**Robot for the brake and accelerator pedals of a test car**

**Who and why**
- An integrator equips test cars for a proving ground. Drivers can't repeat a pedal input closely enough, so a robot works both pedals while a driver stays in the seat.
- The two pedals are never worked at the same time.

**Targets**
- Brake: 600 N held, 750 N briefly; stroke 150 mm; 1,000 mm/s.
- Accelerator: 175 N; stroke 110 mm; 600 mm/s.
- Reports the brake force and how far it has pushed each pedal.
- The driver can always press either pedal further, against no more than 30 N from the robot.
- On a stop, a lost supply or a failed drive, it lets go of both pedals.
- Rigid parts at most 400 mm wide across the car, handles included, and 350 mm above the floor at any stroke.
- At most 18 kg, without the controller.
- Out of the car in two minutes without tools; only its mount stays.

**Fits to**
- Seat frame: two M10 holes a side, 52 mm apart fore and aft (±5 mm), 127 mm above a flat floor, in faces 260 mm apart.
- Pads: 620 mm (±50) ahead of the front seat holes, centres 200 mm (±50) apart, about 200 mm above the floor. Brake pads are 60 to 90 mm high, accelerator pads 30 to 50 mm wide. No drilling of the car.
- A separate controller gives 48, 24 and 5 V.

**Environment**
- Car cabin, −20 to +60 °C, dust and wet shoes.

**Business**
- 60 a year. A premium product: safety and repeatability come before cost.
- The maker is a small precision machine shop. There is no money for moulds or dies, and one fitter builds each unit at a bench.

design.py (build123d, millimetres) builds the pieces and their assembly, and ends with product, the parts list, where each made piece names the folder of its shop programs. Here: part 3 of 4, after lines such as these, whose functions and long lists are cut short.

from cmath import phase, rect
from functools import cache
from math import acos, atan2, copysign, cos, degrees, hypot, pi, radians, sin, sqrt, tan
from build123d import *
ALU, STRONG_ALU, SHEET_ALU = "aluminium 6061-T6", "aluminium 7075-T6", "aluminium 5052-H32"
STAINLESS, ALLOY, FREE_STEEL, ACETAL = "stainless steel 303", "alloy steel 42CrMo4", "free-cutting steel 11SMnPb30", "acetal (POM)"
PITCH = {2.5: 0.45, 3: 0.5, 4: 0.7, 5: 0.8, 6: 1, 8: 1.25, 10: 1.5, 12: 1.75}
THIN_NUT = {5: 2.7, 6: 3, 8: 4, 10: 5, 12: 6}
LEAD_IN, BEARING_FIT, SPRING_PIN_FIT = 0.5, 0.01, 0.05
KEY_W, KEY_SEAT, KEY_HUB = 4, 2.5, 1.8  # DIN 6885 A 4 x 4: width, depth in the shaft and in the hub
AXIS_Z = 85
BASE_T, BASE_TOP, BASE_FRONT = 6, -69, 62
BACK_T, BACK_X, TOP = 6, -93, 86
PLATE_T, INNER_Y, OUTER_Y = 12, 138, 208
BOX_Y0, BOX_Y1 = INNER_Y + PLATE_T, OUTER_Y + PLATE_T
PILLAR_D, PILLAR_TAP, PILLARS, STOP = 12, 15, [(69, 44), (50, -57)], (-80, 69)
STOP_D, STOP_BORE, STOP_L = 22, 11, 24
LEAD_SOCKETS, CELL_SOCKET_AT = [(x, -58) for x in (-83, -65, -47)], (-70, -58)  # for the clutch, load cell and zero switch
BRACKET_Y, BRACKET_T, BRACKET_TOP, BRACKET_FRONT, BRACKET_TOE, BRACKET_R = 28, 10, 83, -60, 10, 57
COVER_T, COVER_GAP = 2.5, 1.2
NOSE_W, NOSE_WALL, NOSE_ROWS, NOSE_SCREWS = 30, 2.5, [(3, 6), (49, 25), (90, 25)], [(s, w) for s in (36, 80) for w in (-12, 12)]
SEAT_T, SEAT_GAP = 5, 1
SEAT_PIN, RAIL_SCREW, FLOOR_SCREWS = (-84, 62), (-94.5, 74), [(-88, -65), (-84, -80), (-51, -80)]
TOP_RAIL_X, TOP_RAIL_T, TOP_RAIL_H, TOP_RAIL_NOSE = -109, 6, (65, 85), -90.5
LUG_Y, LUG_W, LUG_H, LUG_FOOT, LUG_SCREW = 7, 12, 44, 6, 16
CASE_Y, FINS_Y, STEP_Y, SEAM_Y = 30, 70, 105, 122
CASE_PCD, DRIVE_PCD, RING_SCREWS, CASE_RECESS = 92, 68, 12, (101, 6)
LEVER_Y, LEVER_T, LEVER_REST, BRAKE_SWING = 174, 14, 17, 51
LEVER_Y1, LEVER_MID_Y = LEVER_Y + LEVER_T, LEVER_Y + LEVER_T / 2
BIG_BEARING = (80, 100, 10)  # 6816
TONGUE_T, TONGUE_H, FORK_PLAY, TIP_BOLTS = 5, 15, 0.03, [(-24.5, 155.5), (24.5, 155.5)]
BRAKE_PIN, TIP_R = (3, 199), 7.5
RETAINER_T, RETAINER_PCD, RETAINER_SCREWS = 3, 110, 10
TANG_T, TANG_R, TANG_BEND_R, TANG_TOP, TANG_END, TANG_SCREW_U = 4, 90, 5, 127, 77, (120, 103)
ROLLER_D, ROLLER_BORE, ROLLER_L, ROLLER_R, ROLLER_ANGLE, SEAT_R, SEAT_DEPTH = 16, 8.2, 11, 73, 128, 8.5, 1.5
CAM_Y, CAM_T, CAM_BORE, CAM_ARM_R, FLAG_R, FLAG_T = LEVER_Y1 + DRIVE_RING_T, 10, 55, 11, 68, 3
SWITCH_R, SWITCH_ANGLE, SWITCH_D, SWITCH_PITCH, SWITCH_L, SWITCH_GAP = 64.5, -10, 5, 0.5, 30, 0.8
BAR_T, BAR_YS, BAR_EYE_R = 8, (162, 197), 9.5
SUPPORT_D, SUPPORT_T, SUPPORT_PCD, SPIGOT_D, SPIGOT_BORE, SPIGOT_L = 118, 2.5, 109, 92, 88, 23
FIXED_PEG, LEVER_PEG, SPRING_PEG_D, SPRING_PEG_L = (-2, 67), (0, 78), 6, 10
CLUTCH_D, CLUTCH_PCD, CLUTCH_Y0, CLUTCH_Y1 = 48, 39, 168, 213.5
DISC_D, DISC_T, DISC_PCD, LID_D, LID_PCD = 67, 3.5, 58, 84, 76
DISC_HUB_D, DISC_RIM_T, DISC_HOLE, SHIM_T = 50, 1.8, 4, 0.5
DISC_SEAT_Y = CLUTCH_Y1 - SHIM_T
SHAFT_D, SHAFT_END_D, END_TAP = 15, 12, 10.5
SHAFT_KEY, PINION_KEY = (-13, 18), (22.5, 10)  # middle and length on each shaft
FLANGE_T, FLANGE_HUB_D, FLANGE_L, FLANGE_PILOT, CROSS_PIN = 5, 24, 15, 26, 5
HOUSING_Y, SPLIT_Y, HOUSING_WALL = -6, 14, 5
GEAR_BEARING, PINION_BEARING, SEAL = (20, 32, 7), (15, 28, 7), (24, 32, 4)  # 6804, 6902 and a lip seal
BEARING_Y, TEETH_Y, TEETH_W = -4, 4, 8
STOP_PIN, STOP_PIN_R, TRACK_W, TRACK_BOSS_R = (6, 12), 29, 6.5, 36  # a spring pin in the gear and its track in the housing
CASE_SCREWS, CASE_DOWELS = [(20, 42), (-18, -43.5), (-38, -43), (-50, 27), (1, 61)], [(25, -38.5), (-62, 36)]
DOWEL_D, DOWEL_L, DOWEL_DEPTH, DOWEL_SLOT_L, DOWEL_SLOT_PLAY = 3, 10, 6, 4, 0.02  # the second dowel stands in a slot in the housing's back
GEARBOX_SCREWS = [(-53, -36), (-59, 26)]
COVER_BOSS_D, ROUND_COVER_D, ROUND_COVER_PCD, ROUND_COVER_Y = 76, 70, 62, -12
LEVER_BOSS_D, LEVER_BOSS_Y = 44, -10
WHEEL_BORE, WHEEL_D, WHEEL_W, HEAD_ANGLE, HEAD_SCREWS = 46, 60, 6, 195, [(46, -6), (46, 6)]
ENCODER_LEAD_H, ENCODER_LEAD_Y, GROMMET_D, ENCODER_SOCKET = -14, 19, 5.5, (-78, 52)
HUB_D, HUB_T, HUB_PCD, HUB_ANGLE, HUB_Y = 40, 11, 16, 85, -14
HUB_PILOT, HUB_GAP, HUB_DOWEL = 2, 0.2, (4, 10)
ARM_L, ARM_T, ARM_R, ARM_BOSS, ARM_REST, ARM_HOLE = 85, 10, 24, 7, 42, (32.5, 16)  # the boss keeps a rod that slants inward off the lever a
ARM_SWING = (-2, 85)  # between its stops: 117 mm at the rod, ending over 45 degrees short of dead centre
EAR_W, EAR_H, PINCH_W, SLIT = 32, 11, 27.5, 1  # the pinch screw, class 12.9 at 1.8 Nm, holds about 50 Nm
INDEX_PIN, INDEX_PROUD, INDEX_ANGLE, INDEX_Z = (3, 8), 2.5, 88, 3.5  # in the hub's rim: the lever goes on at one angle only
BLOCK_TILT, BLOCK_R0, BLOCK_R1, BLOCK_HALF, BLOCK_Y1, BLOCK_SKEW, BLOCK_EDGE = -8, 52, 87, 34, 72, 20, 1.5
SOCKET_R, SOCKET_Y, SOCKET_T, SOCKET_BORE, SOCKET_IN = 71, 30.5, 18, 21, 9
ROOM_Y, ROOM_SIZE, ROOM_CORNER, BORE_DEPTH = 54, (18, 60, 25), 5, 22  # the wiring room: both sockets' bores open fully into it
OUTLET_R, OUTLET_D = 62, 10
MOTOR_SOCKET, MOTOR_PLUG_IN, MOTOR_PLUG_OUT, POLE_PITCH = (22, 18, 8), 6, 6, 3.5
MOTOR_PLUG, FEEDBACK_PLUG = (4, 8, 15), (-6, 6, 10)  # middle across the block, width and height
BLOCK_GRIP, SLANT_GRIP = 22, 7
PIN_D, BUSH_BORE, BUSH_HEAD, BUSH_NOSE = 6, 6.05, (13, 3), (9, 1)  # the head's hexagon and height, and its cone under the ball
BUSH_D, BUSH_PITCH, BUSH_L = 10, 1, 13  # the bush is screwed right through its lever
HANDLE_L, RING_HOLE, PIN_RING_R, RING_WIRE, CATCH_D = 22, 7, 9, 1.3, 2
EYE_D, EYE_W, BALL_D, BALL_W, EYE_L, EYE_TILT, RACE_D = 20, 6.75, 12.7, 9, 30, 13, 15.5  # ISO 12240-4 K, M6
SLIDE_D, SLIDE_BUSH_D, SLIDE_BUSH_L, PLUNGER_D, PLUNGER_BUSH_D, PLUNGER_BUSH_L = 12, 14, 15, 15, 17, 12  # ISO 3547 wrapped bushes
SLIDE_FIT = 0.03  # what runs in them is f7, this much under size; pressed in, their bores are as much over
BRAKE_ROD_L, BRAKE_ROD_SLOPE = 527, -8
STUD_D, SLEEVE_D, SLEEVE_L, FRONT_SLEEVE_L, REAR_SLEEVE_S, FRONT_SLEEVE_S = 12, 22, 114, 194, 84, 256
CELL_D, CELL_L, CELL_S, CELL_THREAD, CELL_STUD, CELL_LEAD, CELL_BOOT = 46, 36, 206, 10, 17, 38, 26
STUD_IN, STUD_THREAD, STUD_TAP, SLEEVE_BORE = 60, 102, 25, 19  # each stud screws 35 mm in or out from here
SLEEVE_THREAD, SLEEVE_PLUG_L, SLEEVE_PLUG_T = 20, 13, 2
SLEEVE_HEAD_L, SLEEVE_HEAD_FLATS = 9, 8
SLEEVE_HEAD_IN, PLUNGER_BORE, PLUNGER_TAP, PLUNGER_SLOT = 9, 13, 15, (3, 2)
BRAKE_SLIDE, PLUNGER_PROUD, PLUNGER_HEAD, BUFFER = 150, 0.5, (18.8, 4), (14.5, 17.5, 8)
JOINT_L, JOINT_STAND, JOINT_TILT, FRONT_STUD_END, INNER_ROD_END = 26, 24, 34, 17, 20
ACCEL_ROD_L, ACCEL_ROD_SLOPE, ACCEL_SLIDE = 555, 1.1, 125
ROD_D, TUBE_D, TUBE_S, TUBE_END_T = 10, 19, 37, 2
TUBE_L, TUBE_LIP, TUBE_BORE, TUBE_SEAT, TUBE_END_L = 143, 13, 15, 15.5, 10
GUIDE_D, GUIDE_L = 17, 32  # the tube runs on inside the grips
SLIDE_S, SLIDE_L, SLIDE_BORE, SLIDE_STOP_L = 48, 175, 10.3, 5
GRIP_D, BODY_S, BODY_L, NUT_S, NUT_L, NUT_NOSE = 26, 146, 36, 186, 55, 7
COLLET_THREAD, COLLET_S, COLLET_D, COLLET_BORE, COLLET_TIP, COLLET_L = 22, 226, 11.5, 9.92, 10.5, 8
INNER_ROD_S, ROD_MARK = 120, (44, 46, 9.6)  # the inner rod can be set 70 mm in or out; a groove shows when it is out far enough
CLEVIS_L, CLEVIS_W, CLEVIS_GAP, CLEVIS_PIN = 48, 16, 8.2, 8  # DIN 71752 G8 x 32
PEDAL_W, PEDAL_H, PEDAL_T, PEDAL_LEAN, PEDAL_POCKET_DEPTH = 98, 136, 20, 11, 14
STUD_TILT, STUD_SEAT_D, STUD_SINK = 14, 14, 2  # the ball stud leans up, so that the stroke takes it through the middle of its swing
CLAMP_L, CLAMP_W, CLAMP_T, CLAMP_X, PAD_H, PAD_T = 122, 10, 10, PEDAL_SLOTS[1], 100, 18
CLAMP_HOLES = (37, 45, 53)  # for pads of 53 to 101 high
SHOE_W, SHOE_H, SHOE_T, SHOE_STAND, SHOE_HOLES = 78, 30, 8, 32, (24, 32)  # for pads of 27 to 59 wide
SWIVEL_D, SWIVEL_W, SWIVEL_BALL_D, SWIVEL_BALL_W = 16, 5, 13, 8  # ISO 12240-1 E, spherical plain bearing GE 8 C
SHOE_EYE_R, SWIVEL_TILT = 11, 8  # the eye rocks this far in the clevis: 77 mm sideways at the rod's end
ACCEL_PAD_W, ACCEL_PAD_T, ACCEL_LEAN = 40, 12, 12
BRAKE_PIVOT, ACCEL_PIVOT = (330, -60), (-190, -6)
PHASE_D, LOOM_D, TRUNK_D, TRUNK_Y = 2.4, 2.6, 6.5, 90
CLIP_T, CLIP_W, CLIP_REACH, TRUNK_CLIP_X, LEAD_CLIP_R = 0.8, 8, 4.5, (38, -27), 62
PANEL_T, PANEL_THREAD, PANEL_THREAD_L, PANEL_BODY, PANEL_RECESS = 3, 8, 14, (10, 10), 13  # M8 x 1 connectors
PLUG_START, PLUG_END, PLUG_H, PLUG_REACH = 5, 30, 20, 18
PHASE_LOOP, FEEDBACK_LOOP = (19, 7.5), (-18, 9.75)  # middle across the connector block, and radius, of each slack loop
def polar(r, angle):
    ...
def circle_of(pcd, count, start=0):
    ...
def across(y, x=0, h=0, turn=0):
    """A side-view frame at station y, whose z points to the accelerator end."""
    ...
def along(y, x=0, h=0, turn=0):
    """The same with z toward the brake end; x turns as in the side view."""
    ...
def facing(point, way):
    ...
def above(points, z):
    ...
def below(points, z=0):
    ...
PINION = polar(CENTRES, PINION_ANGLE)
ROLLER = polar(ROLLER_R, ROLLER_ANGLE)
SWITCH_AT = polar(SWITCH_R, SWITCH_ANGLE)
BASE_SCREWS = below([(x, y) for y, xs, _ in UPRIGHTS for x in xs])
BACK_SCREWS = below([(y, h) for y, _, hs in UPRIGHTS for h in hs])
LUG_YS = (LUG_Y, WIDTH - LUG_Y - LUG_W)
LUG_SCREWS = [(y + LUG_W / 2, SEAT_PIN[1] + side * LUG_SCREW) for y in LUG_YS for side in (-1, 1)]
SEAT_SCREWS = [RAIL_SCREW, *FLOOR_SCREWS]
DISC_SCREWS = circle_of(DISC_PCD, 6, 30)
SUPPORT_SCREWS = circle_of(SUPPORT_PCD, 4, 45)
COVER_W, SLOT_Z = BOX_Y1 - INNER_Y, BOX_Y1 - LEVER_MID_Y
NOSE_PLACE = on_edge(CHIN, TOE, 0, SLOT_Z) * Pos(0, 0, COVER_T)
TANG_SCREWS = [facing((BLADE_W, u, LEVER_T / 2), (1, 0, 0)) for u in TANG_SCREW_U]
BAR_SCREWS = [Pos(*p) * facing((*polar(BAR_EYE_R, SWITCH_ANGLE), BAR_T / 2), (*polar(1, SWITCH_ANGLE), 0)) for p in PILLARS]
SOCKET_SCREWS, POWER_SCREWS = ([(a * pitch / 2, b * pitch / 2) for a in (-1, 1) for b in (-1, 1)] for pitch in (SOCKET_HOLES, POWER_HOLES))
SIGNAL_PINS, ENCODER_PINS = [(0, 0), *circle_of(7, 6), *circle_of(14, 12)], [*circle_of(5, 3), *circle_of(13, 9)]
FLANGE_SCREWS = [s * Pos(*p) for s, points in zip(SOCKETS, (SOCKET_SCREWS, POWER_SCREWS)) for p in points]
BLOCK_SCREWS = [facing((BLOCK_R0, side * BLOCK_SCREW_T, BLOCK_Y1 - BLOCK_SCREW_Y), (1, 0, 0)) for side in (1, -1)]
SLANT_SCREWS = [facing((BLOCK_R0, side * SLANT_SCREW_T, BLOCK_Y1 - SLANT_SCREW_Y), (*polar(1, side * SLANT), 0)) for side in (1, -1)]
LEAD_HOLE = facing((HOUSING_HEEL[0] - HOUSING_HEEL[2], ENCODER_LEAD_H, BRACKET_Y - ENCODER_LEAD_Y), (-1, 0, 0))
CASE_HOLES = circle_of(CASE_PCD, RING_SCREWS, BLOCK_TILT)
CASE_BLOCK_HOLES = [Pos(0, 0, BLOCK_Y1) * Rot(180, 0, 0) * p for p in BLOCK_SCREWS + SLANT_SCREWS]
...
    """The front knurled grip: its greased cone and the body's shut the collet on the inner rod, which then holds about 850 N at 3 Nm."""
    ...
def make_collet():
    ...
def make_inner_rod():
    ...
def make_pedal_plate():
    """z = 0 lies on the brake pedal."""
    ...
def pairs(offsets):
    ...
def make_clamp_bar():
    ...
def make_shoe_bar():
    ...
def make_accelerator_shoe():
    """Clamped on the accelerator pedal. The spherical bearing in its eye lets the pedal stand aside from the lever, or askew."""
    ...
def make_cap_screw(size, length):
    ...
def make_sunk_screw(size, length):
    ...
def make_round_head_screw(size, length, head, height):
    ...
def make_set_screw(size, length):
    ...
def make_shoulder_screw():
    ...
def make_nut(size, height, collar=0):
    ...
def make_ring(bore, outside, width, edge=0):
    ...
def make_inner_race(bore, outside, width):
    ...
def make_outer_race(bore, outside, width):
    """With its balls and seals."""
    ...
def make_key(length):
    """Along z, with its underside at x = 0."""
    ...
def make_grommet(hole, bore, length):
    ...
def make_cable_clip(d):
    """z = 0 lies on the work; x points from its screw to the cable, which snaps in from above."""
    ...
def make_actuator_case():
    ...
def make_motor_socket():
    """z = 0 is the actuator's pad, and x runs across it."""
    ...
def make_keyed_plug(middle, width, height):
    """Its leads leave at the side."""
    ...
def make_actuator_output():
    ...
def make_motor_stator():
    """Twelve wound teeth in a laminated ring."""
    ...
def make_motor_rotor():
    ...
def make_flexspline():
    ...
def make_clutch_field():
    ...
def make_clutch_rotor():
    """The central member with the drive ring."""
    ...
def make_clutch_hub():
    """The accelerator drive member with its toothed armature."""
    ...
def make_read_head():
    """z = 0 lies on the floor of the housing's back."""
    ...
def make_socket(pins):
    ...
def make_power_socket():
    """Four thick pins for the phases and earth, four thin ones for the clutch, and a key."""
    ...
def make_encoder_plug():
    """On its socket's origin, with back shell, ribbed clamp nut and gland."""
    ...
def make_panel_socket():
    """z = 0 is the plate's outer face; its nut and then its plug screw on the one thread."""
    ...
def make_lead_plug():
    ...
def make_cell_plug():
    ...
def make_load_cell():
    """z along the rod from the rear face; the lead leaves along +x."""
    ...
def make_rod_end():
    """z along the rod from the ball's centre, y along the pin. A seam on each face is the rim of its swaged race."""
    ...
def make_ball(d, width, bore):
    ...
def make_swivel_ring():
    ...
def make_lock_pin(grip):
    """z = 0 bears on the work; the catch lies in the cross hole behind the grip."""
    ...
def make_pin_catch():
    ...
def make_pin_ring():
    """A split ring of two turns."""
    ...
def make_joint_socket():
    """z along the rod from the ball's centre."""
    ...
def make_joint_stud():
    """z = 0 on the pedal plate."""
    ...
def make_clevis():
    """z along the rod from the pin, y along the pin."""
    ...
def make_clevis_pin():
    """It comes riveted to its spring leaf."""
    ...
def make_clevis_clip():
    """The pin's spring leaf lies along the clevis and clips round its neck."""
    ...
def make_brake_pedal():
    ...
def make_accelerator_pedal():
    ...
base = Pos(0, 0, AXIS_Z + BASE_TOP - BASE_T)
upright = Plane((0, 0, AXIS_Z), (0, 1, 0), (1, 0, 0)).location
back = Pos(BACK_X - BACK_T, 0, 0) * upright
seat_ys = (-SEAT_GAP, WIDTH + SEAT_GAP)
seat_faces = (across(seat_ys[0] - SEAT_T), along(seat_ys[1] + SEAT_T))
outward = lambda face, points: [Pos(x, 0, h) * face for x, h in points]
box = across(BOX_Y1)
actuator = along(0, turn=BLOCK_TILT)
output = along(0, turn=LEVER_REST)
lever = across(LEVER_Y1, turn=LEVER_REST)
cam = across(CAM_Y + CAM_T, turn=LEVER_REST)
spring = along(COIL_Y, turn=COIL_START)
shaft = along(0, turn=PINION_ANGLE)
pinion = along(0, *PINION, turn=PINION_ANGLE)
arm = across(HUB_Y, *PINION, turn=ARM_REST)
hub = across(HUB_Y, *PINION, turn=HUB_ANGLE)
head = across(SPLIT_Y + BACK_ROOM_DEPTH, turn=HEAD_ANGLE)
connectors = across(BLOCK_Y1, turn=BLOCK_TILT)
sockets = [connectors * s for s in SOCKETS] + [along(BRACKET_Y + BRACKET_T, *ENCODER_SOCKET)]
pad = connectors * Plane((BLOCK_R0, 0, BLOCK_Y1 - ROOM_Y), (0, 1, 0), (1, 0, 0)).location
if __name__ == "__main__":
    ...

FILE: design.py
    outlet = connectors * below([(OUTLET_R, 0)])[0]
    panel_sockets = [across(INNER_Y, *p) for p in LEAD_SOCKETS] + [along(BOX_Y1, *CELL_SOCKET_AT)]
    clips = [base * p * Rot(0, 0, 90) for p in above(LOOM_CLIPS, BASE_T)] + [across(OUTER_Y, *LEAD_CLIP, turn=LOOM_ANGLE + 90)]
    bushes = [lever * Pos(*BRAKE_PIN, LEVER_T), arm * Pos(0, ARM_L, ARM_T + ARM_BOSS)]
    eyes = [b * Pos(0, 0, BUSH_HEAD[1] + BALL_W / 2) for b in bushes]
    brake_rod, accel_rod = (Pos(e.position) * Rot(0, 90 - slope, 0) for e, slope in zip(eyes, (BRAKE_ROD_SLOPE, ACCEL_ROD_SLOPE)))
    joint, clevis = brake_rod * Pos(0, 0, BRAKE_ROD_L), accel_rod * Pos(0, 0, ACCEL_ROD_L)
    leaning = lambda angle: Rot(0, angle, 0) * Plane((0, 0, 0), (0, -1, 0), (-1, 0, 0)).location
    plate = Pos(joint.position) * leaning(PEDAL_LEAN) * Pos(-(STUD_SEATS[0] * Pos(0, 0, JOINT_STAND)).position)
    shoe = Pos(clevis.position) * leaning(ACCEL_LEAN) * Pos(0, 0, -SHOE_STAND)
    pins = [Pos(e.position) * Pos(0, -BALL_W / 2, 0) * Rot(90, 0, 0) for e in eyes] + [outward(face, [SEAT_PIN])[0] for face in seat_faces]
    ring_angles = [(185, -90), (100, -8), (-90, -90), (90, 90)]  # where the ring is threaded, and the way it lies
    rings = [p * Pos(*polar(RING_HOLE, at), HANDLE_L - 1.5) * Rot(0, 0, way) * Pos(PIN_RING_R, 0, 0) * Rot(90, 0, 0) for p, (at, way) in zip(pins, ring_angles)]
    pins = [p * Rot(0, 0, at) for p, (at, _) in zip(pins, ring_angles)]
    rod_grip, seat_grip = BALL_W + BUSH_HEAD[1] + BUSH_L, SEAT_T + SEAT_GAP + LUG_Y + LUG_W
    up = lambda place, z: place * Pos(0, 0, z)
    flip = Rot(180, 0, 0)
    catches = [up(p, -grip - CATCH_D / 2) for p, grip in zip(pins, [rod_grip] * 2 + [seat_grip] * 2)]
    rear_sleeve, front_sleeve = (up(brake_rod, s) * flip for s in (REAR_SLEEVE_S + BARREL_L, FRONT_NUT_S - SLEEVE_HEAD_L))
    plunger = up(front_sleeve, SLEEVE_HEAD_IN)
    swivel = clevis * Rot(90, 0, 0)
    clamp_screws = [plate * Pos(a * CLAMP_X, b * CLAMP_HOLES[-1], PEDAL_T - PEDAL_POCKET_DEPTH) for a in (-1, 1) for b in (-1, 1)]
    pillar, sensor_bar, lug, pin_bush, clamp_bar = (make() for make in (make_pillar, make_sensor_bar, make_lug, make_pin_bush, make_clamp_bar))
    shoulder_screw, set_screw, ball, rod_end = make_shoulder_screw(), make_set_screw(4, 4), make_ball(BALL_D, BALL_W, PIN_D), make_rod_end()
    pin_ring, catch, slide_bush = make_pin_ring(), make_pin_catch(), make_ring(SLIDE_D + SLIDE_FIT, SLIDE_BUSH_D + 0.04, SLIDE_BUSH_L, 0.3)

    assembly = Compound(children=[
        base * make_base_plate(),  # Base plate-1
        back * make_back_plate(),  # Back plate-1
        across(BOX_Y0) * make_inner_plate(),  # Inner plate-1
        box * make_outer_plate(),  # Outer plate-1
        across(BRACKET_Y + BRACKET_T) * make_end_bracket(),  # End bracket-1
        *[base * p * make_sunk_screw(6, 16) for p in BASE_SCREWS],  # Base screw
        *[back * p * make_sunk_screw(6, 16) for p in BACK_SCREWS],  # Back screw
        *[along(BOX_Y0, *p) * pillar for p in (*PILLARS, STOP)],  # Pillar
        *[p * make_sunk_screw(8, 25) for face in (across(INNER_Y), along(BOX_Y1)) for p in outward(face, (*PILLARS, STOP))],  # Pillar screw
        along(LEVER_MID_Y - STOP_L / 2, *STOP) * make_stop_sleeve(),  # Stop sleeve-1
        *[across(y + BAR_T) * sensor_bar for y in BAR_YS],  # Sensor bar
        *[across(y + BAR_T) * up(p, 4 + PILLAR_D / 2 - BAR_EYE_R) * set_screw for y in BAR_YS for p in BAR_SCREWS],  # Bar screw
        along(CAM_Y - SWITCH_GAP - SWITCH_L, *SWITCH_AT) * make_ring(0, SWITCH_D, SWITCH_L),  # Zero switch-1
        along(BAR_YS[0] + BAR_T, *SWITCH_AT) * make_nut(SWITCH_D, THIN_NUT[SWITCH_D]),  # Switch nut-1
        box * make_cover(),  # Cover-1
        *[box * p * make_sunk_screw(3, 8) for z in (PLATE_T / 2, COVER_W - PLATE_T / 2) for p in cover_screws(z, COVER_T)],  # Cover screw
        box * NOSE_PLACE * make_nose(),  # Nose-1
        *[box * NOSE_PLACE * p * make_round_head_screw(2.9, 9.5, 5.6, 2.4) for p in below(NOSE_SCREWS, -COVER_T)],  # Nose screw
        along(BOX_Y1 - COVER_T, turn=180) * make_lid(),  # Lid-1
        *[p * make_sunk_screw(3, 8) for p in outward(along(BOX_Y1), circle_of(LID_PCD, 3, 90))],  # Lid screw
        *[p * make_panel_socket() for p in panel_sockets[:3]],  # Panel socket
        panel_sockets[3] * make_panel_socket(),  # Cell socket-1
        *[p * make_nut(PANEL_THREAD, THIN_NUT[PANEL_THREAD]) for p in panel_sockets],  # Socket nut
        *[p * make_lead_plug() for p in panel_sockets[:3]],  # Lead plug
        panel_sockets[3] * make_cell_plug(),  # Cell plug-1

        across(seat_ys[0]) * make_seat_bracket(),  # Seat bracket-1
        along(seat_ys[1]) * make_far_seat_bracket(),  # Far seat bracket-1
        across(seat_ys[1]) * make_floor_rail(),  # Floor rail-1
        Pos(TOP_RAIL_X, seat_ys[0], 0) * upright * make_top_rail(),  # Top rail-1

        *[p * make_sunk_screw(4, 12) for face in seat_faces for p in outward(face, SEAT_SCREWS)],  # Seat screw
        *[place * lug for place in (across(LUG_YS[0] + LUG_W, BACK_X, SEAT_PIN[1]), along(LUG_YS[1], BACK_X, SEAT_PIN[1]))],  # Lug
        *[back * p * make_cap_screw(5, 12) for p in above(LUG_SCREWS, BACK_T + LUG_FOOT)],  # Lug screw
        *[p * make_lock_pin(seat_grip) for p in pins[2:]],  # Seat pin

        actuator * make_actuator_case(),  # Actuator case-1
        pad * make_motor_socket(),  # Motor socket-1
        actuator * make_motor_stator(),  # Motor stator-1
        actuator * make_motor_rotor(),  # Motor rotor-1
        *[along(y) * make_ring(35.1, 47, 6) for y in (49, 86.5)],  # Rotor bearing
        along(33) * make_ring(36, 56, 5),  # Motor encoder-1
        along(97) * make_ring(35, 60.4, 10),  # Wave generator-1
        output * make_flexspline(),  # Flexspline-1
        along(95) * make_ring(62.2, 90, 14),  # Circular spline-1
        along(123) * make_ring(64.1, 82, 14),  # Output bearing-1
        output * make_actuator_output(),  # Actuator output-1
        *[along(BOX_Y0 - CASE_RECESS[1], *p) * make_cap_screw(4, 16) for p in circle_of(CASE_PCD, RING_SCREWS)],  # Actuator screw
        along(BOX_Y0) * make_support_ring(),  # Support ring-1
        *[along(BOX_Y0 + SUPPORT_T, *p) * make_sunk_screw(3, 8) for p in SUPPORT_SCREWS],  # Support screw
        along(BOX_Y0 + SUPPORT_T) * make_spring_liner(),  # Spring liner-1
        spring * make_return_spring(),  # Return spring-1
        *[p * shoulder_screw for p in (along(BOX_Y0, *FIXED_PEG), lever * Pos(*LEVER_PEG, LEVER_T))],  # Spring peg
        up(output, BOX_Y0) * make_drive_member(),  # Drive member-1
        *[output * p * make_cap_screw(4, 40) for p in above(circle_of(DRIVE_PCD, RING_SCREWS, 15), LEVER_Y1 - 5)],  # Drive screw

        lever * make_brake_lever(),  # Brake lever-1
        lever * make_inner_race(*BIG_BEARING),  # Lever bearing inner-1
        lever * make_outer_race(*BIG_BEARING),  # Lever bearing outer-1
        lever * flip * make_retainer(),  # Retainer-1
        *[lever * p * make_sunk_screw(3, 10) for p in below(circle_of(RETAINER_PCD, RETAINER_SCREWS), -RETAINER_T)],  # Retainer screw
        lever * make_tang(),  # Tang-1
        *[lever * up(p, TANG_T) * make_sunk_screw(4, 12) for p in TANG_SCREWS],  # Tang screw
        lever * make_lever_tip(),  # Lever tip-1
        *[lever * p * make_cap_screw(6, 25) for p in below(TIP_BOLTS)],  # Tip bolt
        *[lever * p * make_ring(6.4, 12, 1.6) for p in above(TIP_BOLTS, LEVER_T)],  # Tip washer
        *[lever * p * make_nut(6, 5.2, 1.8) for p in above(TIP_BOLTS, LEVER_T + 1.6)],  # Tip nut
        cam * make_cam(),  # Cam-1
        *[cam * p * make_cap_screw(5, 20) for p in below(circle_of(DRIVE_PCD, RING_SCREWS), 5.5)],  # Cam screw
        cam * Pos(*ROLLER, CAM_T) * make_roller(),  # Roller-1
        cam * Pos(*ROLLER, CAM_T + ROLLER_L) * make_cap_screw(8, 20),  # Roller screw-1

        along(0) * make_clutch_field(),  # Clutch field-1
        along(194.5) * make_ring(36, 44, 8.5),  # Clutch coil-1
        along(203.5) * make_ring(15.1, 32, 9),  # Field bearing-1
        output * make_clutch_rotor(),  # Clutch rotor-1
        shaft * make_clutch_hub(),  # Clutch hub-1
        along(171) * make_ring(10.1, FLANGE_PILOT, 8),  # Hub bearing-1
        along(DISC_SEAT_Y) * make_disc_shim(),  # Disc shim-1
        along(CLUTCH_Y1) * make_anchor_disc(),  # Anchor disc-1
        *[along(CLUTCH_Y1 + DISC_RIM_T, *p) * make_round_head_screw(3, 8, 5.7, 1.65) for p in DISC_SCREWS],  # Disc screw
        *[along(CLUTCH_Y1 + DISC_T, *p) * make_sunk_screw(4, 10) for p in circle_of(CLUTCH_PCD, 6)],  # Field screw
        up(shaft, SHAFT_Y) * make_central_shaft(),  # Central shaft-1
        up(shaft, CLUTCH_Y0 - FLANGE_L) * make_shaft_flange(),  # Shaft flange-1
        shaft * facing((-FLANGE_HUB_D / 2, 0, CLUTCH_Y0 - FLANGE_L + CROSS_PIN), (1, 0, 0)) * make_ring(3, CROSS_PIN + SPRING_PIN_FIT, FLANGE_HUB_D, 0.3),  # Cross pin-1
        *[shaft * p * make_cap_screw(4, 12) for p in below(circle_of(CLUTCH_PCD, 6, 30), CLUTCH_Y0 - FLANGE_T)],  # Flange screw
        shaft * Pos(SHAFT_END_D / 2 - KEY_SEAT, 0, SHAFT_Y + SHAFT_KEY[0]) * make_key(SHAFT_KEY[1]),  # Shaft key-1

        across(SPLIT_Y) * make_gear_housing(),  # Gear housing-1
        across(BRACKET_Y) * make_housing_back(),  # Housing back-1
        *[along(BRACKET_Y - 3.5, *p) * make_cap_screw(3, 16) for p in CASE_SCREWS],  # Housing screw
        *[along(SPLIT_Y - DOWEL_L / 2, *p) * make_ring(0, DOWEL_D, DOWEL_L, 0.3) for p in CASE_DOWELS],  # Housing dowel
        *[along(BRACKET_Y + BRACKET_T, *p) * make_cap_screw(6, 20) for p in GEARBOX_SCREWS],  # Gearbox screw
        up(shaft, BEARING_Y) * make_gear(),  # Gear-1
        shaft * Pos(-STOP_PIN_R, 0, TEETH_Y + TEETH_W - STOP_PIN[1]) * make_ring(3.6, STOP_PIN[0] + SPRING_PIN_FIT, STOP_PIN[1], 0.3),  # Stop pin-1
        *[along(y) * make_inner_race(*GEAR_BEARING) for y in (BEARING_Y, SPLIT_Y)],  # Gear bearing inner
        *[along(y) * make_outer_race(*GEAR_BEARING) for y in (BEARING_Y, SPLIT_Y)],  # Gear bearing outer
        across(BRACKET_Y) * LEAD_HOLE * make_grommet(GROMMET_D, LOOM_D, 9),  # Grommet-1
        along(TEETH_Y + TEETH_W) * make_ring(WHEEL_BORE, WHEEL_D, WHEEL_W),  # Encoder wheel-1
        head * make_read_head(),  # Read head-1
        *[head * p * make_cap_screw(3, 10) for p in above(HEAD_SCREWS, 6.5)],  # Head screw
        up(pinion, SHOULDER_Y) * make_pinion(),  # Pinion-1
        up(pinion, HUB_Y) * make_lever_shaft(),  # Lever shaft-1
        pinion * Pos(PINION_BEARING[0] / 2 - KEY_SEAT, 0, HUB_Y + PINION_KEY[0]) * make_key(PINION_KEY[1]),  # Pinion key-1
        *[up(pinion, y) * make_inner_race(*PINION_BEARING) for y in (BEARING_Y, SPLIT_Y)],  # Pinion bearing inner
        *[up(pinion, y) * make_outer_race(*PINION_BEARING) for y in (BEARING_Y, SPLIT_Y)],  # Pinion bearing outer
        up(pinion, LEVER_BOSS_Y) * make_ring(*SEAL),  # Lip seal-1
        up(pinion, GEAR_END_Y) * make_ring(6.4, 18, 1.6),  # End washer-1
        up(pinion, GEAR_END_Y + 1.6) * make_round_head_screw(6, 10, 10.5, 3.3),  # End screw-1
        across(ROUND_COVER_Y + COVER_T) * make_round_cover(),  # Round cover-1
        *[across(ROUND_COVER_Y, *p) * make_sunk_screw(3, 6) for p in circle_of(ROUND_COVER_PCD, 3, 90)],  # Round cover screw
        hub * make_lever_hub(),  # Lever hub-1
        hub * Pos(-HUB_PCD / 2, 0, HUB_PILOT - HUB_DOWEL[1] / 2) * make_ring(0, *HUB_DOWEL, 0.4),  # Hub dowel-1
        *[hub * p * make_cap_screw(4, 10) for p in above(circle_of(HUB_PCD, 3), HUB_T - 4.5)],  # Hub screw
        hub * up(INDEX_HOLE, INDEX_PROUD - INDEX_PIN[1]) * make_ring(0, *INDEX_PIN, 0.3),  # Index pin-1
        arm * make_accelerator_lever(),  # Accelerator lever-1
        arm * facing((PINCH_W, EAR_H / 2, ARM_T / 2), (0, 1, 0)) * make_cap_screw(3, 10),  # Pinch screw-1

        connectors * make_connector_block(),  # Connector block-1
        *[connectors * up(p, BLOCK_GRIP) * make_cap_screw(3, 30) for p in BLOCK_SCREWS],  # Block screw
        *[connectors * up(p, SLANT_GRIP) * make_cap_screw(3, 16) for p in SLANT_SCREWS],  # Slant screw
        sockets[0] * make_socket(SIGNAL_PINS),  # Signal socket-1
        sockets[1] * make_power_socket(),  # Power socket-1
        sockets[2] * make_socket(ENCODER_PINS),  # Encoder socket-1
        *[up(p, 1.6) * make_round_head_screw(3, 6, 5.6, 2.4) for p in [connectors * s for s in FLANGE_SCREWS] + [sockets[2] * Pos(*s) for s in SOCKET_SCREWS]],  # Socket screw
        sockets[2] * make_encoder_plug(),  # Encoder plug-1
        pad * make_keyed_plug(*MOTOR_PLUG),  # Motor plug-1
        pad * make_keyed_plug(*FEEDBACK_PLUG),  # Feedback plug-1
        outlet * make_grommet(OUTLET_D, TRUNK_D, 9),  # Loom grommet-1
        *[p * make_cable_clip(TRUNK_D) for p in clips[:2]],  # Loom clip
        clips[2] * make_cable_clip(LOOM_D),  # Lead clip-1
        *[up(p, 2 * CLIP_T) * make_round_head_screw(3, 6, 5.7, 1.65) for p in clips],  # Clip screw

        *[b * pin_bush for b in bushes],  # Pin bush
        *[e * ball for e in eyes],  # Rod end ball
        *[r * rod_end for r in (brake_rod, accel_rod)],  # Rod end
        *[p * make_lock_pin(rod_grip) for p in pins[:2]],  # Rod pin
        *[p * catch for p in catches[:2]],  # Rod pin catch
        *[p * catch for p in catches[2:]],  # Seat pin catch
        *[r * pin_ring for r in rings],  # Pin ring
        up(brake_rod, EYE_L) * make_nut(6, THIN_NUT[6]),  # Brake eye nut-1
        up(brake_rod, EYE_L + lock_room(6)) * make_rear_stud(),  # Rear stud-1
        *[up(brake_rod, s) * make_nut(STUD_D, THIN_NUT[STUD_D]) for s in (REAR_SLEEVE_S - THIN_NUT[STUD_D], FRONT_NUT_S)],  # Stud nut
        rear_sleeve * Rot(0, 0, 90) * make_rear_sleeve(),  # Rear sleeve-1
        rear_sleeve * make_sleeve_plug(),  # Sleeve plug-1
        *[up(brake_rod, s) * make_nut(CELL_THREAD, THIN_NUT[CELL_THREAD]) for s in (REAR_SLEEVE_S + SLEEVE_L, FRONT_SLEEVE_S - THIN_NUT[CELL_THREAD])],  # Cell nut
        up(brake_rod, CELL_S) * make_load_cell(),  # Load cell-1
        front_sleeve * make_front_sleeve(),  # Front sleeve-1
        front_sleeve * make_sleeve_head(),  # Sleeve head-1
        up(front_sleeve, FRONT_BARREL_L - PLUNGER_BUSH_L) * make_ring(PLUNGER_D + SLIDE_FIT, PLUNGER_BUSH_D + 0.04, PLUNGER_BUSH_L, 0.3),  # Plunger bush-1
        plunger * make_plunger(),  # Plunger-1
        up(plunger, PLUNGER_HEAD[1]) * make_plunger_buffer(),  # Plunger buffer-1
        up(brake_rod, FRONT_NUT_S - STUD_IN) * make_front_stud(),  # Front stud-1
        *[up(end, -length - THIN_NUT[8]) * make_nut(8, THIN_NUT[8]) for end, length in ((joint, JOINT_L), (clevis, CLEVIS_L))],  # Joint nut
        joint * make_joint_socket(),  # Joint socket-1
        plate * STUD_SEATS[0] * make_joint_stud(),  # Joint stud-1
        plate * make_pedal_plate(),  # Pedal plate-1
        plate * make_brake_pedal(),  # Brake pedal-1
        *[plate * Pos(side * CLAMP_X, 0, -PAD_T - CLAMP_T) * Rot(0, 0, 90) * clamp_bar for side in (-1, 1)],  # Clamp bar
        *[p * make_ring(5.3, 10, 1) for p in clamp_screws],  # Plate washer
        *[up(p, 1) * make_cap_screw(5, 45) for p in clamp_screws],  # Plate screw
        up(accel_rod, EYE_L) * make_nut(6, 5),  # Accelerator eye nut-1
        up(accel_rod, TUBE_S) * make_tube_end(),  # Tube end-1
        up(accel_rod, TUBE_S) * make_accelerator_tube(),  # Accelerator tube-1
        *[up(accel_rod, TUBE_S + TUBE_L + GUIDE_L - 1 - k * SLIDE_BUSH_L) * slide_bush for k in (2, 1)],  # Slide bush
        up(accel_rod, SLIDE_S) * make_slide_tube(),  # Slide tube-1
        up(accel_rod, SLIDE_S) * make_slide_stop(),  # Slide stop-1
        up(accel_rod, BODY_S) * make_collet_body(),  # Collet body-1
        up(accel_rod, COLLET_S) * make_collet(),  # Collet-1
        up(accel_rod, NUT_S) * make_collet_nut(),  # Collet nut-1
        up(accel_rod, INNER_ROD_S) * make_inner_rod(),  # Inner rod-1
        clevis * make_clevis(),  # Clevis-1
        clevis * make_clevis_pin(),  # Clevis pin-1
        clevis * make_clevis_clip(),  # Clevis clip-1
        swivel * make_ball(SWIVEL_BALL_D, SWIVEL_BALL_W, CLEVIS_PIN),  # Swivel ball-1
        swivel * make_swivel_ring(),  # Swivel ring-1
        shoe * make_accelerator_shoe(),  # Accelerator shoe-1
        shoe * make_accelerator_pedal(),  # Accelerator pedal-1
        up(shoe, -ACCEL_PAD_T - CLAMP_T) * make_shoe_bar(),  # Shoe bar-1
        *[shoe * p * make_cap_screw(5, 35) for p in above(pairs(SHOE_HOLES[:1]), SHOE_T)],  # Shoe screw
    ])

    # ---- The product
    BLACK, SILVER, GREY, BLUE, ZINC = "#232327 anodised", "#c4c4c0 anodised", "#aab2b3 anodised", "#0a8fd6 anodised", "zinc steel"
    ACTUATOR = ("hollow-shaft servo actuator, size 25 of the high-torque series, oil-filled strain wave reducer 100:1, 140 Nm average, 180 Nm peak, 65 rpm, "
                "brushless 48 V 22 A, 28 A peak, with encoder")
    CLUTCH = "electromagnetic tooth clutch, stationary field, 24 V 12 W, 35 Nm"
    ROD_END, BALL_JOINT, SPRING_PIN = "rod end ISO 12240-4 K, bore 6, M6 female", "in-line ball joint M8, ball 13", "folding spring pin ES 8 x 32 with its clip"
    SWIVEL = "spherical plain bearing GE 8 C, 8 x 16 x 8, PTFE-lined"
    BRAKE_HELD, BRAKE_FORCE, ACCEL_FORCE = 600, 750, 175  # newtons along the rods: the brake held and at its peak, and the accelerator
    RATED_NM, PEAK_NM, CLUTCH_NM, CLUTCH_PEAK_NM = 140, 180, 24, 35
    FORWARD, UP, FAR = Vector(1, 0, 0), Vector(0, 0, 1), Vector(0, 1, 0)

    def made(name, material, finish, **more):
        return {name: {"folder": name.lower().replace(" ", "_"), "material": material, "finish": finish, **more}}

    def unit(name, bought, finish, grams, material="steel", **more):
        return {name: {"bought": bought, "finish": finish, "material": material, "grams": grams, **more}}

    def lock_pin(name, grip):
        sold_as = f"ball-lock pin 6 x {grip}, hardened 1.4542, button handle"
        return {**unit(name, sold_as, "stainless steel", 20, "stainless steel"), f"{name} catch": {"bought": sold_as, "finish": "chrome", "material": "spring steel", "flexible": True}}

    def threads(places, d, depth, male=False, pitch=None):
        return [{"male": male, "d": d, "pitch": pitch or PITCH[d], "from": p.position, "to": up(p, -depth).position} for p in places]

    def at_z(*stations):
        return [Pos(0, 0, z) for z in stations]

    def each(name, *numbers):
        """Copies first to last, or all up to one number."""
        first, last = numbers if len(numbers) == 2 else (1, *numbers)
        return [f"{name}-{k}" for k in range(first, last + 1)]

    def one(*names):
        return [f"{name}-1" for name in names]

    def put(copies, way=None, travel=30, **more):
        step = {"put": [copies] if isinstance(copies, str) else copies, **more}
        return {**step, "from": way, "travel": travel} if way is not None else step

    def group(name, *steps):
        return {"group": name, "steps": list(steps)}

    def axis(place):
        return place.z_axis.direction

    def at(y, x=0, h=0):
        return [x, y, AXIS_Z + h]

    def lead(d, finish, *points):
        """A cable through places (point, way) on the frame, or (body, point, way)."""
        return {"d": d, "finish": finish, "through": [list(p) if len(p) == 3 else ["frame", *p] for p in points]}

    def in_block(r, t, y):
        return (connectors * Pos(r, t, BLOCK_Y1 - y)).position

    def round_axis(y, r, angle):
        return at(y, *polar(r, angle)), [cos(radians(angle + 90)), 0, sin(radians(angle + 90))]

    def from_contact(side, pin):
        """A lead's start on the back of a contact of the signal (0) or power (1) socket."""
        back = sockets[side] * Pos(*pin, -SOCKET_IN)
        return back.position, -axis(back)

    def loop_to(plug, loop, y):
        """A lead's slack: out along the wiring room, round half a turn, and back into the side of its plug."""
        (middle, width, _), (t, radius), r = plug, loop, BLOCK_R0 + MOTOR_PLUG_OUT / 2
        side = copysign(1, t)
        return [(in_block(r + 2 * radius, t, y), side * across_block), (in_block(r + radius, t + side * radius, y), -radial),
                *[(in_block(r, end, y), -side * across_block) for end in (t, middle + side * width / 2)]]

    def phase_wire(pin, y):
        """Straight off its contact, and round one bend into its own lane."""
        start, way = from_contact(1, pin)
        corner, bend = start + way * (y - start.Y) / way.Y, PHASE_LOOP[1]
        return [(start, way), (corner - way * bend, way), (corner + across_block * bend, across_block), *loop_to(MOTOR_PLUG, PHASE_LOOP, y)]

    def in_actuator(t, r, end_t, y, way):
        """From the back of the motor socket to the winding or the encoder."""
        return (in_block(BLOCK_R0 - MOTOR_SOCKET[2], t, ROOM_Y - 7), -radial), (in_block(r, end_t, y), way)

    def to_outlet(t):
        return in_block(OUTLET_R, t, ROOM_Y + ROOM_SIZE[0] / 2), FAR

    def trunk_end(y=0, h=0):
        """Where the trunk branches, behind its second clip."""
        return at(TRUNK_Y + y, TRUNK_CLIP_X[1] - CLIP_W / 2 - 1, BASE_TOP + CLIP_T + TRUNK_D / 2 + h), -FORWARD

    def behind(k):
        """A lead's start on the back of a panel socket."""
        return up(panel_sockets[k], -PANEL_T - PANEL_BODY[1]).position, -axis(panel_sockets[k])

    # Machine screws, plain nuts and the rods' threaded pieces take medium threadlocker, but for what is set in the car:
    # the rods' lengths, and the pedal clamps, whose screws have a nylon locking patch and are tightened to 3 Nm.
    standard = {
        "Base screw": "ISO10642 M6x16", "Back screw": "ISO10642 M6x16", "Pillar screw": "ISO10642 M8x25", "Bar screw": "ISO4026 M4x4", "Switch nut": "ISO4035 M5x0.5",
        "Cover screw": "ISO10642 M3x8", "Nose screw": "TAPPING 2.9x9.5", "Lid screw": "ISO10642 M3x8", "Seat screw": "ISO10642 M4x12", "Lug screw": "ISO4762 M5x12",
        "Actuator screw": "ISO4762 M4x16", "Support screw": "ISO10642 M3x8", "Drive screw": "ISO4762 M4x40", "Retainer screw": "ISO10642 M3x10", "Tang screw": "ISO10642 M4x12",
        "Tip bolt": "ISO4762 M6x25", "Tip washer": "ISO7089 M6", "Tip nut": "ISO7040 M6", "Cam screw": "ISO4762 M5x20", "Roller screw": "ISO4762 M8x20",
        "Disc screw": "ISO7380 M3x8", "Field screw": "ISO10642 M4x10", "Flange screw": "ISO4762 M4x12", "Housing screw": "ISO4762 M3x16",
        "Housing dowel": "ISO2338 3x10", "Hub dowel": "ISO2338 4x10", "Index pin": "ISO2338 3x8", "Gearbox screw": "ISO4762 M6x20", "Gear bearing inner": "BEARING 6804", "Gear bearing outer": "BEARING 6804",
        "Pinion bearing inner": "BEARING 6902", "Pinion bearing outer": "BEARING 6902", "Head screw": "ISO4762 M3x10", "End screw": "ISO7380 M6x10",
        "Round cover screw": "ISO10642 M3x6", "Hub screw": "ISO4762 M4x10", "Pinch screw": "ISO4762 M3x10", "Block screw": "ISO4762 M3x30", "Slant screw": "ISO4762 M3x16",
        "Socket screw": "ISO7045 M3x6", "Clip screw": "ISO7380 M3x6", "Brake eye nut": "ISO4035 M6", "Accelerator eye nut": "ISO4032 M6", "Stud nut": "ISO4035 M12",
        "Cell nut": "ISO4035 M10", "Joint nut": "ISO4035 M8", "Socket nut": "ISO4035 M8x1", "Plate screw": "ISO4762 M5x45", "Plate washer": "ISO7089 M5", "Shoe screw": "ISO4762 M5x35"}
    cell_ends = (REAR_SLEEVE_S + SLEEVE_L + THIN_NUT[CELL_THREAD] - CELL_S, FRONT_SLEEVE_S - THIN_NUT[CELL_THREAD] - CELL_S + CELL_STUD)
    actuator_parts = one("Actuator case", "Motor socket", "Motor stator", "Motor rotor", "Motor encoder", "Wave generator", "Flexspline", "Circular spline", "Output bearing", "Actuator output") + each("Rotor bearing", 2)
    clutch_parts = one("Clutch field", "Clutch coil", "Field bearing", "Clutch rotor", "Clutch hub", "Hub bearing")
    bearing = lambda name, k: [f"{name} bearing inner-{k}", f"{name} bearing outer-{k}"]
    brake_way, accel_way, pad_way, stud_way = axis(brake_rod), axis(accel_rod), axis(plate), axis(plate * STUD_SEATS[0])
    radial, keyed = Vector(connectors.x_axis.direction), Vector(shaft.x_axis.direction)
    across_block, inward = Vector(connectors.y_axis.direction), [-cos(radians(LOOM_ANGLE)), 0, -sin(radians(LOOM_ANGLE))]
    cell_lead = up(brake_rod, CELL_S + 10) * facing((CELL_LEAD, 0, 0), (1, 0, 0))
    coupling = [([146, 178, 139], [-0.2, 0.55, -0.8]), ([140, 194, 123], [-0.3, 0.7, -0.65])]
    cover_ways = [axis(box * p) for p in cover_screws(0)]
    stud_lean = PEDAL_LEAN + STUD_TILT + BRAKE_ROD_SLOPE
    panel_thread = threads(at_z(PANEL_THREAD_L - PANEL_T), PANEL_THREAD, PANEL_THREAD_L, True, 1)
    plug_thread = threads(below([(0, 0)], PLUG_START), PANEL_THREAD, PANEL_THREAD_L - PANEL_T - PLUG_START, pitch=1)
    sleeve_seat = lambda depth: threads([flip], SLEEVE_THREAD, depth + 2, pitch=1)
    end_threads = lambda bore, proud, inside: threads(at_z(inside), SLEEVE_THREAD, inside - 2, True, 1) + threads(at_z(inside), bore, inside + proud)
    bush_seat = lambda x, y, z: threads([Pos(x, y, z)], BUSH_D, z, pitch=BUSH_PITCH)
    tilt, rock = [-EYE_TILT, EYE_TILT], [-SWIVEL_TILT, SWIVEL_TILT]

    def linkage(centre, eye, end, pivot, swing):
        """How far the rod turns on its lever, and the pedal on the rod, when the lever swings and the pedal follows about its pivot."""
        centre, eye, end, pivot = (complex(p.X, -p.Z) for p in (Vector(centre), eye.position, end.position, pivot.position))
        moved = centre + (eye - centre) * rect(1, radians(swing))
        rod, arm, span = abs(end - eye), abs(end - pivot), abs(pivot - moved)
        spread = acos((rod ** 2 + span ** 2 - arm ** 2) / (2 * rod * span))
        tip = moved + rect(rod, phase(pivot - moved) + copysign(spread, phase((end - eye) / (pivot - eye))))
        rod_turn = degrees(phase((tip - moved) / (end - eye)))
        return rod_turn - swing, degrees(phase((tip - pivot) / (end - pivot))) - rod_turn

    def accelerate(swing):
        eye, pedal = linkage(at(0, *PINION), eyes[1], clevis, shoe * Pos(0, *ACCEL_PIVOT), swing)
        return {"actuator": -swing / GEAR_RATIO, "clutch shaft": -swing / GEAR_RATIO, "accelerator eye.turn": eye, "clevis.turn": pedal}

    def brake(swing):
        eye, pedal = linkage(at(0), eyes[0], joint, plate * Pos(0, *BRAKE_PIVOT), swing)
        return {"actuator": swing, "brake eye.turn": eye, "plate joint.turn": pedal}

    product = {
        "name": "Combined brake and accelerator robot",
        "yearly": 60,
        "part_of": "test car",
        "stands": False,
        "mounted": one("Seat bracket", "Far seat bracket"),
        "pieces": {
            **made("Base plate", ALU, BLACK), **made("Back plate", ALU, GREY), **made("Inner plate", ALU, BLACK), **made("Outer plate", ALU, BLACK),
            **made("End bracket", ALU, BLACK), **made("Pillar", STAINLESS, "stainless steel"), **made("Stop sleeve", "rubber NBR", "black rubber"),
            **made("Sensor bar", ALU, SILVER), **made("Cover", SHEET_ALU, BLACK), **made("Nose", "PA12", "black plastic"), **made("Lid", SHEET_ALU, SILVER),
            **made("Seat bracket", ALU, GREY), **made("Far seat bracket", ALU, GREY), **made("Floor rail", ALU, GREY), **made("Top rail", ALU, GREY),
            **made("Lug", ALU, GREY), **made("Disc shim", "stainless steel 304", "stainless steel"),
            **made("Support ring", ALU, SILVER), **made("Spring liner", ACETAL, "white plastic"), **made("Return spring", "spring steel", "blackened steel", flexible=True),
            **made("Drive member", ALLOY, "blackened steel"), **made("Brake lever", STRONG_ALU, GREY), **made("Retainer", ALU, SILVER),
            **made("Tang", "stainless steel 304", "stainless steel"), **made("Lever tip", STRONG_ALU, SILVER, threads=bush_seat(*BRAKE_PIN, LEVER_T)), **made("Cam", ALLOY, "blackened steel"),
            **made("Roller", ALLOY, "blackened steel"), **made("Anchor disc", ALU, SILVER), **made("Central shaft", ALLOY, "steel"), **made("Shaft flange", "steel C45", "blackened steel"),
            **made("Gear housing", ALU, BLACK), **made("Housing back", ALU, BLACK), **made("Gear", ALLOY, "steel"), **made("Pinion", ALLOY, "steel"),
            **made("Lever shaft", STAINLESS, "stainless steel"), **made("Round cover", SHEET_ALU, SILVER), **made("Lever hub", ALU, BLUE),
            **made("Accelerator lever", STRONG_ALU, SILVER, threads=bush_seat(0, ARM_L, ARM_T + ARM_BOSS)), **made("Connector block", ALU, SILVER),
            **made("Pin bush", STAINLESS, "stainless steel", threads=threads(at_z(-2 * BUSH_PITCH), BUSH_D, BUSH_L - 2 * BUSH_PITCH, True, BUSH_PITCH)),
            **made("Rear stud", ALLOY, ZINC, threads=threads(at_z(REAR_SLEEVE_S + STUD_IN - EYE_L - lock_room(6)), STUD_D, STUD_THREAD, True)),
            **made("Rear sleeve", ALU, BLACK, threads=sleeve_seat(SLEEVE_PLUG_L) + threads(at_z(BARREL_L), STUD_D, STUD_TAP)),
            **made("Sleeve plug", ALU, BLACK, threads=end_threads(CELL_THREAD, SLEEVE_PLUG_T, SLEEVE_PLUG_L)),
            **made("Front sleeve", ALU, BLACK, threads=sleeve_seat(SLEEVE_HEAD_IN)),
            **made("Sleeve head", STRONG_ALU, BLACK, threads=end_threads(STUD_D, SLEEVE_HEAD_L, SLEEVE_HEAD_IN)),
            **made("Plunger", STAINLESS, "stainless steel", threads=threads(at_z(PLUNGER_L), CELL_THREAD, PLUNGER_TAP)), **made("Plunger buffer", "TPU", "black rubber"),
            **made("Front stud", FREE_STEEL, ZINC, threads=threads([flip], STUD_D, STUD_THREAD, True)), **made("Pedal plate", ALU, SILVER),
            **made("Clamp bar", ALLOY, ZINC), **made("Shoe bar", ALLOY, ZINC),
            **made("Tube end", ALLOY, ZINC), **made("Accelerator tube", ALU, BLACK), **made("Slide tube", "stainless steel 304", "stainless steel"), **made("Slide stop", "brass C360", "brass"),
            **made("Collet body", ALU, BLACK, threads=threads(at_z(BODY_END), COLLET_THREAD, BODY_END + BODY_S - NUT_S, True, 1)),
            **made("Collet", "brass C360", "brass", flexible=True), **made("Collet nut", ALU, BLACK, threads=threads([flip], COLLET_THREAD, NUT_TAP, pitch=1)),
            **made("Inner rod", STRONG_ALU, SILVER), **made("Accelerator shoe", ALU, SILVER),
            **{name: {"bought": size, **({} if "BEARING" in size or "2338" in size else {"finish": ZINC})} for name, size in standard.items()},
            **unit("Actuator case", ACTUATOR, "black paint", 1350, "aluminium", threads=threads(above(CASE_HOLES, INNER_Y), 4, 12) + threads(CASE_BLOCK_HOLES, 3, 10)),
            **unit("Motor socket", ACTUATOR, "black plastic", 4, "plastic"), **unit("Motor stator", ACTUATOR, "copper", 650), **unit("Motor rotor", ACTUATOR, "steel", 420), **unit("Rotor bearing", ACTUATOR, "steel", 30),
            **unit("Motor encoder", ACTUATOR, "green plastic", 40), **unit("Wave generator", ACTUATOR, "steel", 150), **unit("Flexspline", ACTUATOR, "steel", 70),
            **unit("Circular spline", ACTUATOR, "steel", 360), **unit("Output bearing", ACTUATOR, "steel", 230),
            **unit("Actuator output", ACTUATOR, "steel", 920, threads=threads(above(circle_of(DRIVE_PCD, RING_SCREWS, 15), BOX_Y0), 4, 9)),
            **unit("Clutch field", CLUTCH, "steel", 115, threads=threads(above(circle_of(CLUTCH_PCD, 6), CLUTCH_Y1), 4, 8)), **unit("Clutch coil", CLUTCH, "copper", 30, "copper"),
            **unit("Field bearing", CLUTCH, "steel", 30), **unit("Clutch rotor", CLUTCH, "steel", 340), **unit("Hub bearing", CLUTCH, "steel", 19),
            **unit("Clutch hub", CLUTCH, "steel", 200, threads=threads(below(circle_of(CLUTCH_PCD, 6, 30), CLUTCH_Y0), 4, 9)),
            **unit("Lever bearing inner", "ball bearing 6816-2RS, 80 x 100 x 10", "steel", 55), **unit("Lever bearing outer", "ball bearing 6816-2RS, 80 x 100 x 10", "steel", 95),
            **unit("Lip seal", "shaft seal 24 x 32 x 4, NBR", "black rubber", 3, "rubber NBR"),
            **unit("Grommet", "sleeve grommet 5.5 x 2.6, NBR", "black rubber", 0.3, "rubber NBR"), **unit("Loom grommet", "sleeve grommet 10 x 6.5, NBR", "black rubber", 1, "rubber NBR"),
            **unit("Loom clip", "screw-down snap-in cable clip 6.5, nylon", "black plastic", 0.4, "PA6"), **unit("Lead clip", "screw-down snap-in cable clip 2.6, nylon", "black plastic", 0.2, "PA6"),
            **unit("Slide bush", "wrapped plain bush ISO 3547 12 x 14 x 15, PTFE on steel", "steel", 4.5),
            **unit("Plunger bush", "wrapped plain bush ISO 3547 15 x 17 x 12, PTFE on steel", "steel", 4.4),
            **unit("Spring peg", "shoulder screw ISO 7379 6 x 10, M5", "blackened steel", 6, threads=threads(at_z(0), 5, 9.5, True)),
            **unit("Shaft key", "parallel key DIN 6885 A 4 x 4 x 18", "steel", 2), **unit("Pinion key", "parallel key DIN 6885 A 4 x 4 x 10", "steel", 1),
            **unit("Cross pin", "spring pin ISO 8752 5 x 24", "blackened steel", 3, "spring steel"), **unit("Stop pin", "spring pin ISO 8752 6 x 12", "blackened steel", 2, "spring steel"),
            **unit("End washer", "large washer ISO 7093 M6", ZINC, 3),
            **unit("Zero switch", "inductive proximity switch M5 x 0.5, 24 V 10 mA, range 1.5 mm", "stainless steel", 5, threads=threads(at_z(SWITCH_L), SWITCH_D, SWITCH_L, True, SWITCH_PITCH)),
            **unit("Encoder wheel", "magnetic encoder ring 46 x 60 x 6", "dark grey plastic", 45), **unit("Read head", "encoder read head 5 V 50 mA", "black plastic", 12, "plastic"),
            **unit("Load cell", "in-line load cell 1 kN, M10, bridge 5 V 15 mA", SILVER, 190, "aluminium", threads=threads(at_z(*cell_ends), CELL_THREAD, CELL_STUD, True)),
            **unit("Signal socket", "bayonet connector MIL-DTL-26482 14-19, box mount, 7.5 A", "#9a9878 metal", 22, "aluminium"),
            **unit("Power socket", "M23 servo power connector, flange mount, 3 phases and earth of 30 A for 2.5 mm2, and 4 pins of 7 A, 48 V", "#9a9878 metal", 45, "zinc"),
            **unit("Encoder socket", "bayonet connector MIL-DTL-26482 14-12, box mount, 5 V", "#9a9878 metal", 22, "aluminium"),
            **unit("Encoder plug", "keyed bayonet plug MIL-DTL-26482 shell 14 with back shell and gland", "#9a9878 metal", 55, "aluminium"),
            **unit("Motor plug", "keyed angled motor plug, 3 phases and earth, 30 A", "yellow plastic", 3, "plastic"), **unit("Feedback plug", "keyed angled encoder plug, 8 poles", "white plastic", 0.5, "plastic"),
            **unit("Panel socket", "M8 panel connector for rear mounting, each with its own coding", "nickel", 6, "brass", threads=panel_thread),
            **unit("Cell socket", "M8 panel connector for rear mounting, 4 pins", "nickel", 6, "brass", threads=panel_thread),
            **unit("Lead plug", "M8 cable plug, straight, coded to its socket", "black plastic", 5, "plastic", threads=plug_thread),
            **unit("Cell plug", "M8 cable plug, angled, 4 pins", "black plastic", 5, "plastic", threads=plug_thread),
            **unit("Rod end", ROD_END, ZINC, 22, threads=threads(at_z(EYE_L), 6, 13)), **unit("Rod end ball", ROD_END, "chrome", 5),
            **unit("Joint socket", BALL_JOINT, ZINC, 30, threads=threads(below([(0, 0)], -JOINT_L), 8, 12)), **unit("Joint stud", BALL_JOINT, ZINC, 20, threads=threads(at_z(0), 8, 14, True)),
            **unit("Clevis", "clevis DIN 71752 G8 x 32", ZINC, 52, threads=threads(below([(0, 0)], -CLEVIS_L), 8, 16)),
            **unit("Clevis pin", SPRING_PIN, ZINC, 7), **unit("Clevis clip", SPRING_PIN, ZINC, 4, flexible=True),
            **unit("Swivel ring", SWIVEL, "steel", 3), **unit("Swivel ball", SWIVEL, "chrome", 4.5),
            **lock_pin("Rod pin", rod_grip), **lock_pin("Seat pin", seat_grip),
            **unit("Pin ring", "split ring 18", "stainless steel", 1, "stainless steel"),
            **unit("Brake pedal", "the car's brake pedal", "#2a2826 paint", 250, prop=True), **unit("Accelerator pedal", "the car's accelerator pedal", "black plastic", 50, "plastic", prop=True),
        },
        "bodies": {
            "frame": one("Base plate"),
            "rotor": one("Motor rotor", "Wave generator"),
            "output": one("Actuator output", "Flexspline", "Drive member", "Lever bearing inner", "Clutch rotor", "Cam", "Roller", "Roller screw") + each("Drive screw", 12) + each("Cam screw", 12),
            "brake lever": one("Brake lever", "Lever bearing outer", "Retainer", "Tang", "Lever tip", "Pin bush", "Rod end ball", "Rod pin", "Rod pin catch", "Pin ring") + ["Spring peg-2"]
            + each("Retainer screw", RETAINER_SCREWS) + each("Tang screw", 2) + each("Tip bolt", 2) + each("Tip washer", 2) + each("Tip nut", 2),
            "shaft": one("Clutch hub", "Hub bearing", "Central shaft", "Shaft flange", "Cross pin", "Shaft key", "Gear", "Stop pin", "Encoder wheel")
            + each("Flange screw", 6) + each("Gear bearing inner", 2),
            "accelerator lever": one("Pinion", "Lever shaft", "Pinion key", "Lever hub", "Hub dowel", "Index pin", "Accelerator lever", "Pinch screw", "End washer", "End screw")
            + each("Pinion bearing inner", 2) + each("Hub screw", 3) + ["Pin bush-2", "Rod end ball-2", "Rod pin-2", "Rod pin catch-2", "Pin ring-2"],
            "brake rod": one("Rod end", "Brake eye nut", "Rear stud", "Stud nut", "Rear sleeve", "Sleeve plug", "Load cell", "Plunger", "Plunger buffer") + each("Cell nut", 2),
            "brake sleeve": one("Front sleeve", "Plunger bush", "Sleeve head", "Front stud", "Joint nut", "Joint socket") + ["Stud nut-2"],
            "brake pedal": one("Joint stud", "Pedal plate", "Brake pedal") + each("Clamp bar", 2) + each("Plate washer", 4) + each("Plate screw", 4),
            "accelerator rod": one("Accelerator eye nut", "Tube end", "Accelerator tube") + ["Rod end-2"] + each("Slide bush", 2),
            "accelerator plunger": one("Slide tube", "Slide stop", "Collet body", "Collet", "Collet nut", "Inner rod", "Clevis", "Clevis pin", "Clevis clip", "Swivel ball") + ["Joint nut-2"],
            "accelerator pedal": one("Accelerator shoe", "Swivel ring", "Accelerator pedal", "Shoe bar") + each("Shoe screw", 2),
        },
        "joins": [
            ["Stop sleeve-1", "Pillar-3", "press"], ["Spring liner-1", "Support ring-1", "snap"], ["Lever bearing inner-1", "Drive member-1", "press"],
            ["Cross pin-1", "Central shaft-1", "press"], ["Encoder wheel-1", "Gear-1", "glue"], ["Lip seal-1", "Gear housing-1", "press"],
            ["Grommet-1", "Housing back-1", "press"], ["Loom grommet-1", "Connector block-1", "press"], ["Stop pin-1", "Gear-1", "press"],
            ["Motor plug-1", "Motor socket-1", "press"], ["Feedback plug-1", "Motor socket-1", "press"],
            ["Hub dowel-1", "Lever shaft-1", "press"], *[[c, "Gear-1", "press"] for c in each("Gear bearing inner", 2)],
            *[[c, "Lever shaft-1", "press"] for c in ["Pinion-1", *each("Pinion bearing inner", 2)]],
            ["Accelerator lever-1", "Lever hub-1", "clamp"], ["Collet-1", "Inner rod-1", "clamp"], ["Clevis clip-1", "Clevis-1", "clamp"],
            ["Index pin-1", "Lever hub-1", "press"], ["Swivel ring-1", "Accelerator shoe-1", "press"], ["Tube end-1", "Accelerator tube-1", "press"],
            ["Plunger bush-1", "Front sleeve-1", "press"], ["Plunger buffer-1", "Plunger-1", "press"], *[[c, "Accelerator tube-1", "press"] for c in each("Slide bush", 2)],
            ["Slide stop-1", "Slide tube-1", "glue"], ["Slide tube-1", "Collet body-1", "glue"],
            ["Rod pin catch-1", "Pin bush-1", "snap"], ["Rod pin catch-2", "Pin bush-2", "snap"], ["Seat pin catch-1", "Lug-1", "snap"], ["Seat pin catch-2", "Lug-2", "snap"],
            *[[ring, pin, "linked"] for ring, pin in zip(each("Pin ring", 4), each("Rod pin", 2) + each("Seat pin", 2))],
        ],
        "joints": [
            {"name": "actuator", "type": "hinge", "on": "frame", "moves": "output", "at": at(BOX_Y0), "axis": FAR, "range": [SHAFT_SWING[0] - SHAFT_SWING[1], BRAKE_SWING]},
            {"name": "motor", "type": "hinge", "on": "frame", "moves": "rotor", "at": at(FINS_Y), "axis": FAR},
            {"name": "brake", "type": "hinge", "on": "frame", "moves": "brake lever", "at": at(LEVER_MID_Y), "axis": FAR, "range": [0, BRAKE_SWING]},
            {"name": "clutch shaft", "type": "hinge", "on": "frame", "moves": "shaft", "at": at(SPLIT_Y), "axis": FAR, "range": SHAFT_SWING},
            {"name": "accelerator", "type": "hinge", "on": "frame", "moves": "accelerator lever", "at": at(TEETH_Y, *PINION), "axis": FAR, "range": ARM_SWING},
            {"name": "brake eye", "type": "ball", "on": "brake lever", "moves": "brake rod", "at": eyes[0].position, "axis": FAR,
             "range": {"tilt": tilt, "lean": tilt, "turn": [-120, 10]}, "after": {"accelerator eye.turn": -45}, "holds_by": "load"},
            # This slide covers the pedal's whole stroke. Past its buffer a foot would draw the brake lever on, off its roller, against the return spring's 13 to 19 N.
            {"name": "brake slide", "type": "slide", "on": "brake rod", "moves": "brake sleeve", "at": up(front_sleeve, FRONT_BARREL_L).position, "axis": brake_way,
             "range": [0, BRAKE_SLIDE]},
            {"name": "plate joint", "type": "ball", "on": "brake sleeve", "moves": "brake pedal", "at": joint.position, "axis": FAR,
             "range": {"tilt": tilt, "lean": tilt, "turn": [-JOINT_TILT - stud_lean, JOINT_TILT - stud_lean]}, "holds_by": "load"},
            {"name": "accelerator eye", "type": "ball", "on": "accelerator lever", "moves": "accelerator rod", "at": eyes[1].position, "axis": FAR,
             "range": {"tilt": tilt, "lean": tilt, "turn": [-120, 50]}, "after": {"brake eye.turn": -45}, "holds_by": "load"},
            {"name": "accelerator slide", "type": "slide", "on": "accelerator rod", "moves": "accelerator plunger", "at": up(accel_rod, TUBE_S + TUBE_L + GUIDE_L).position, "axis": accel_way,
             "range": [0, ACCEL_SLIDE]},
            {"name": "clevis", "type": "ball", "on": "accelerator plunger", "moves": "accelerator pedal", "at": clevis.position, "axis": FAR,
             "range": {"tilt": rock, "lean": rock, "turn": [-80, 50]}, "holds_by": "load"},
        ],
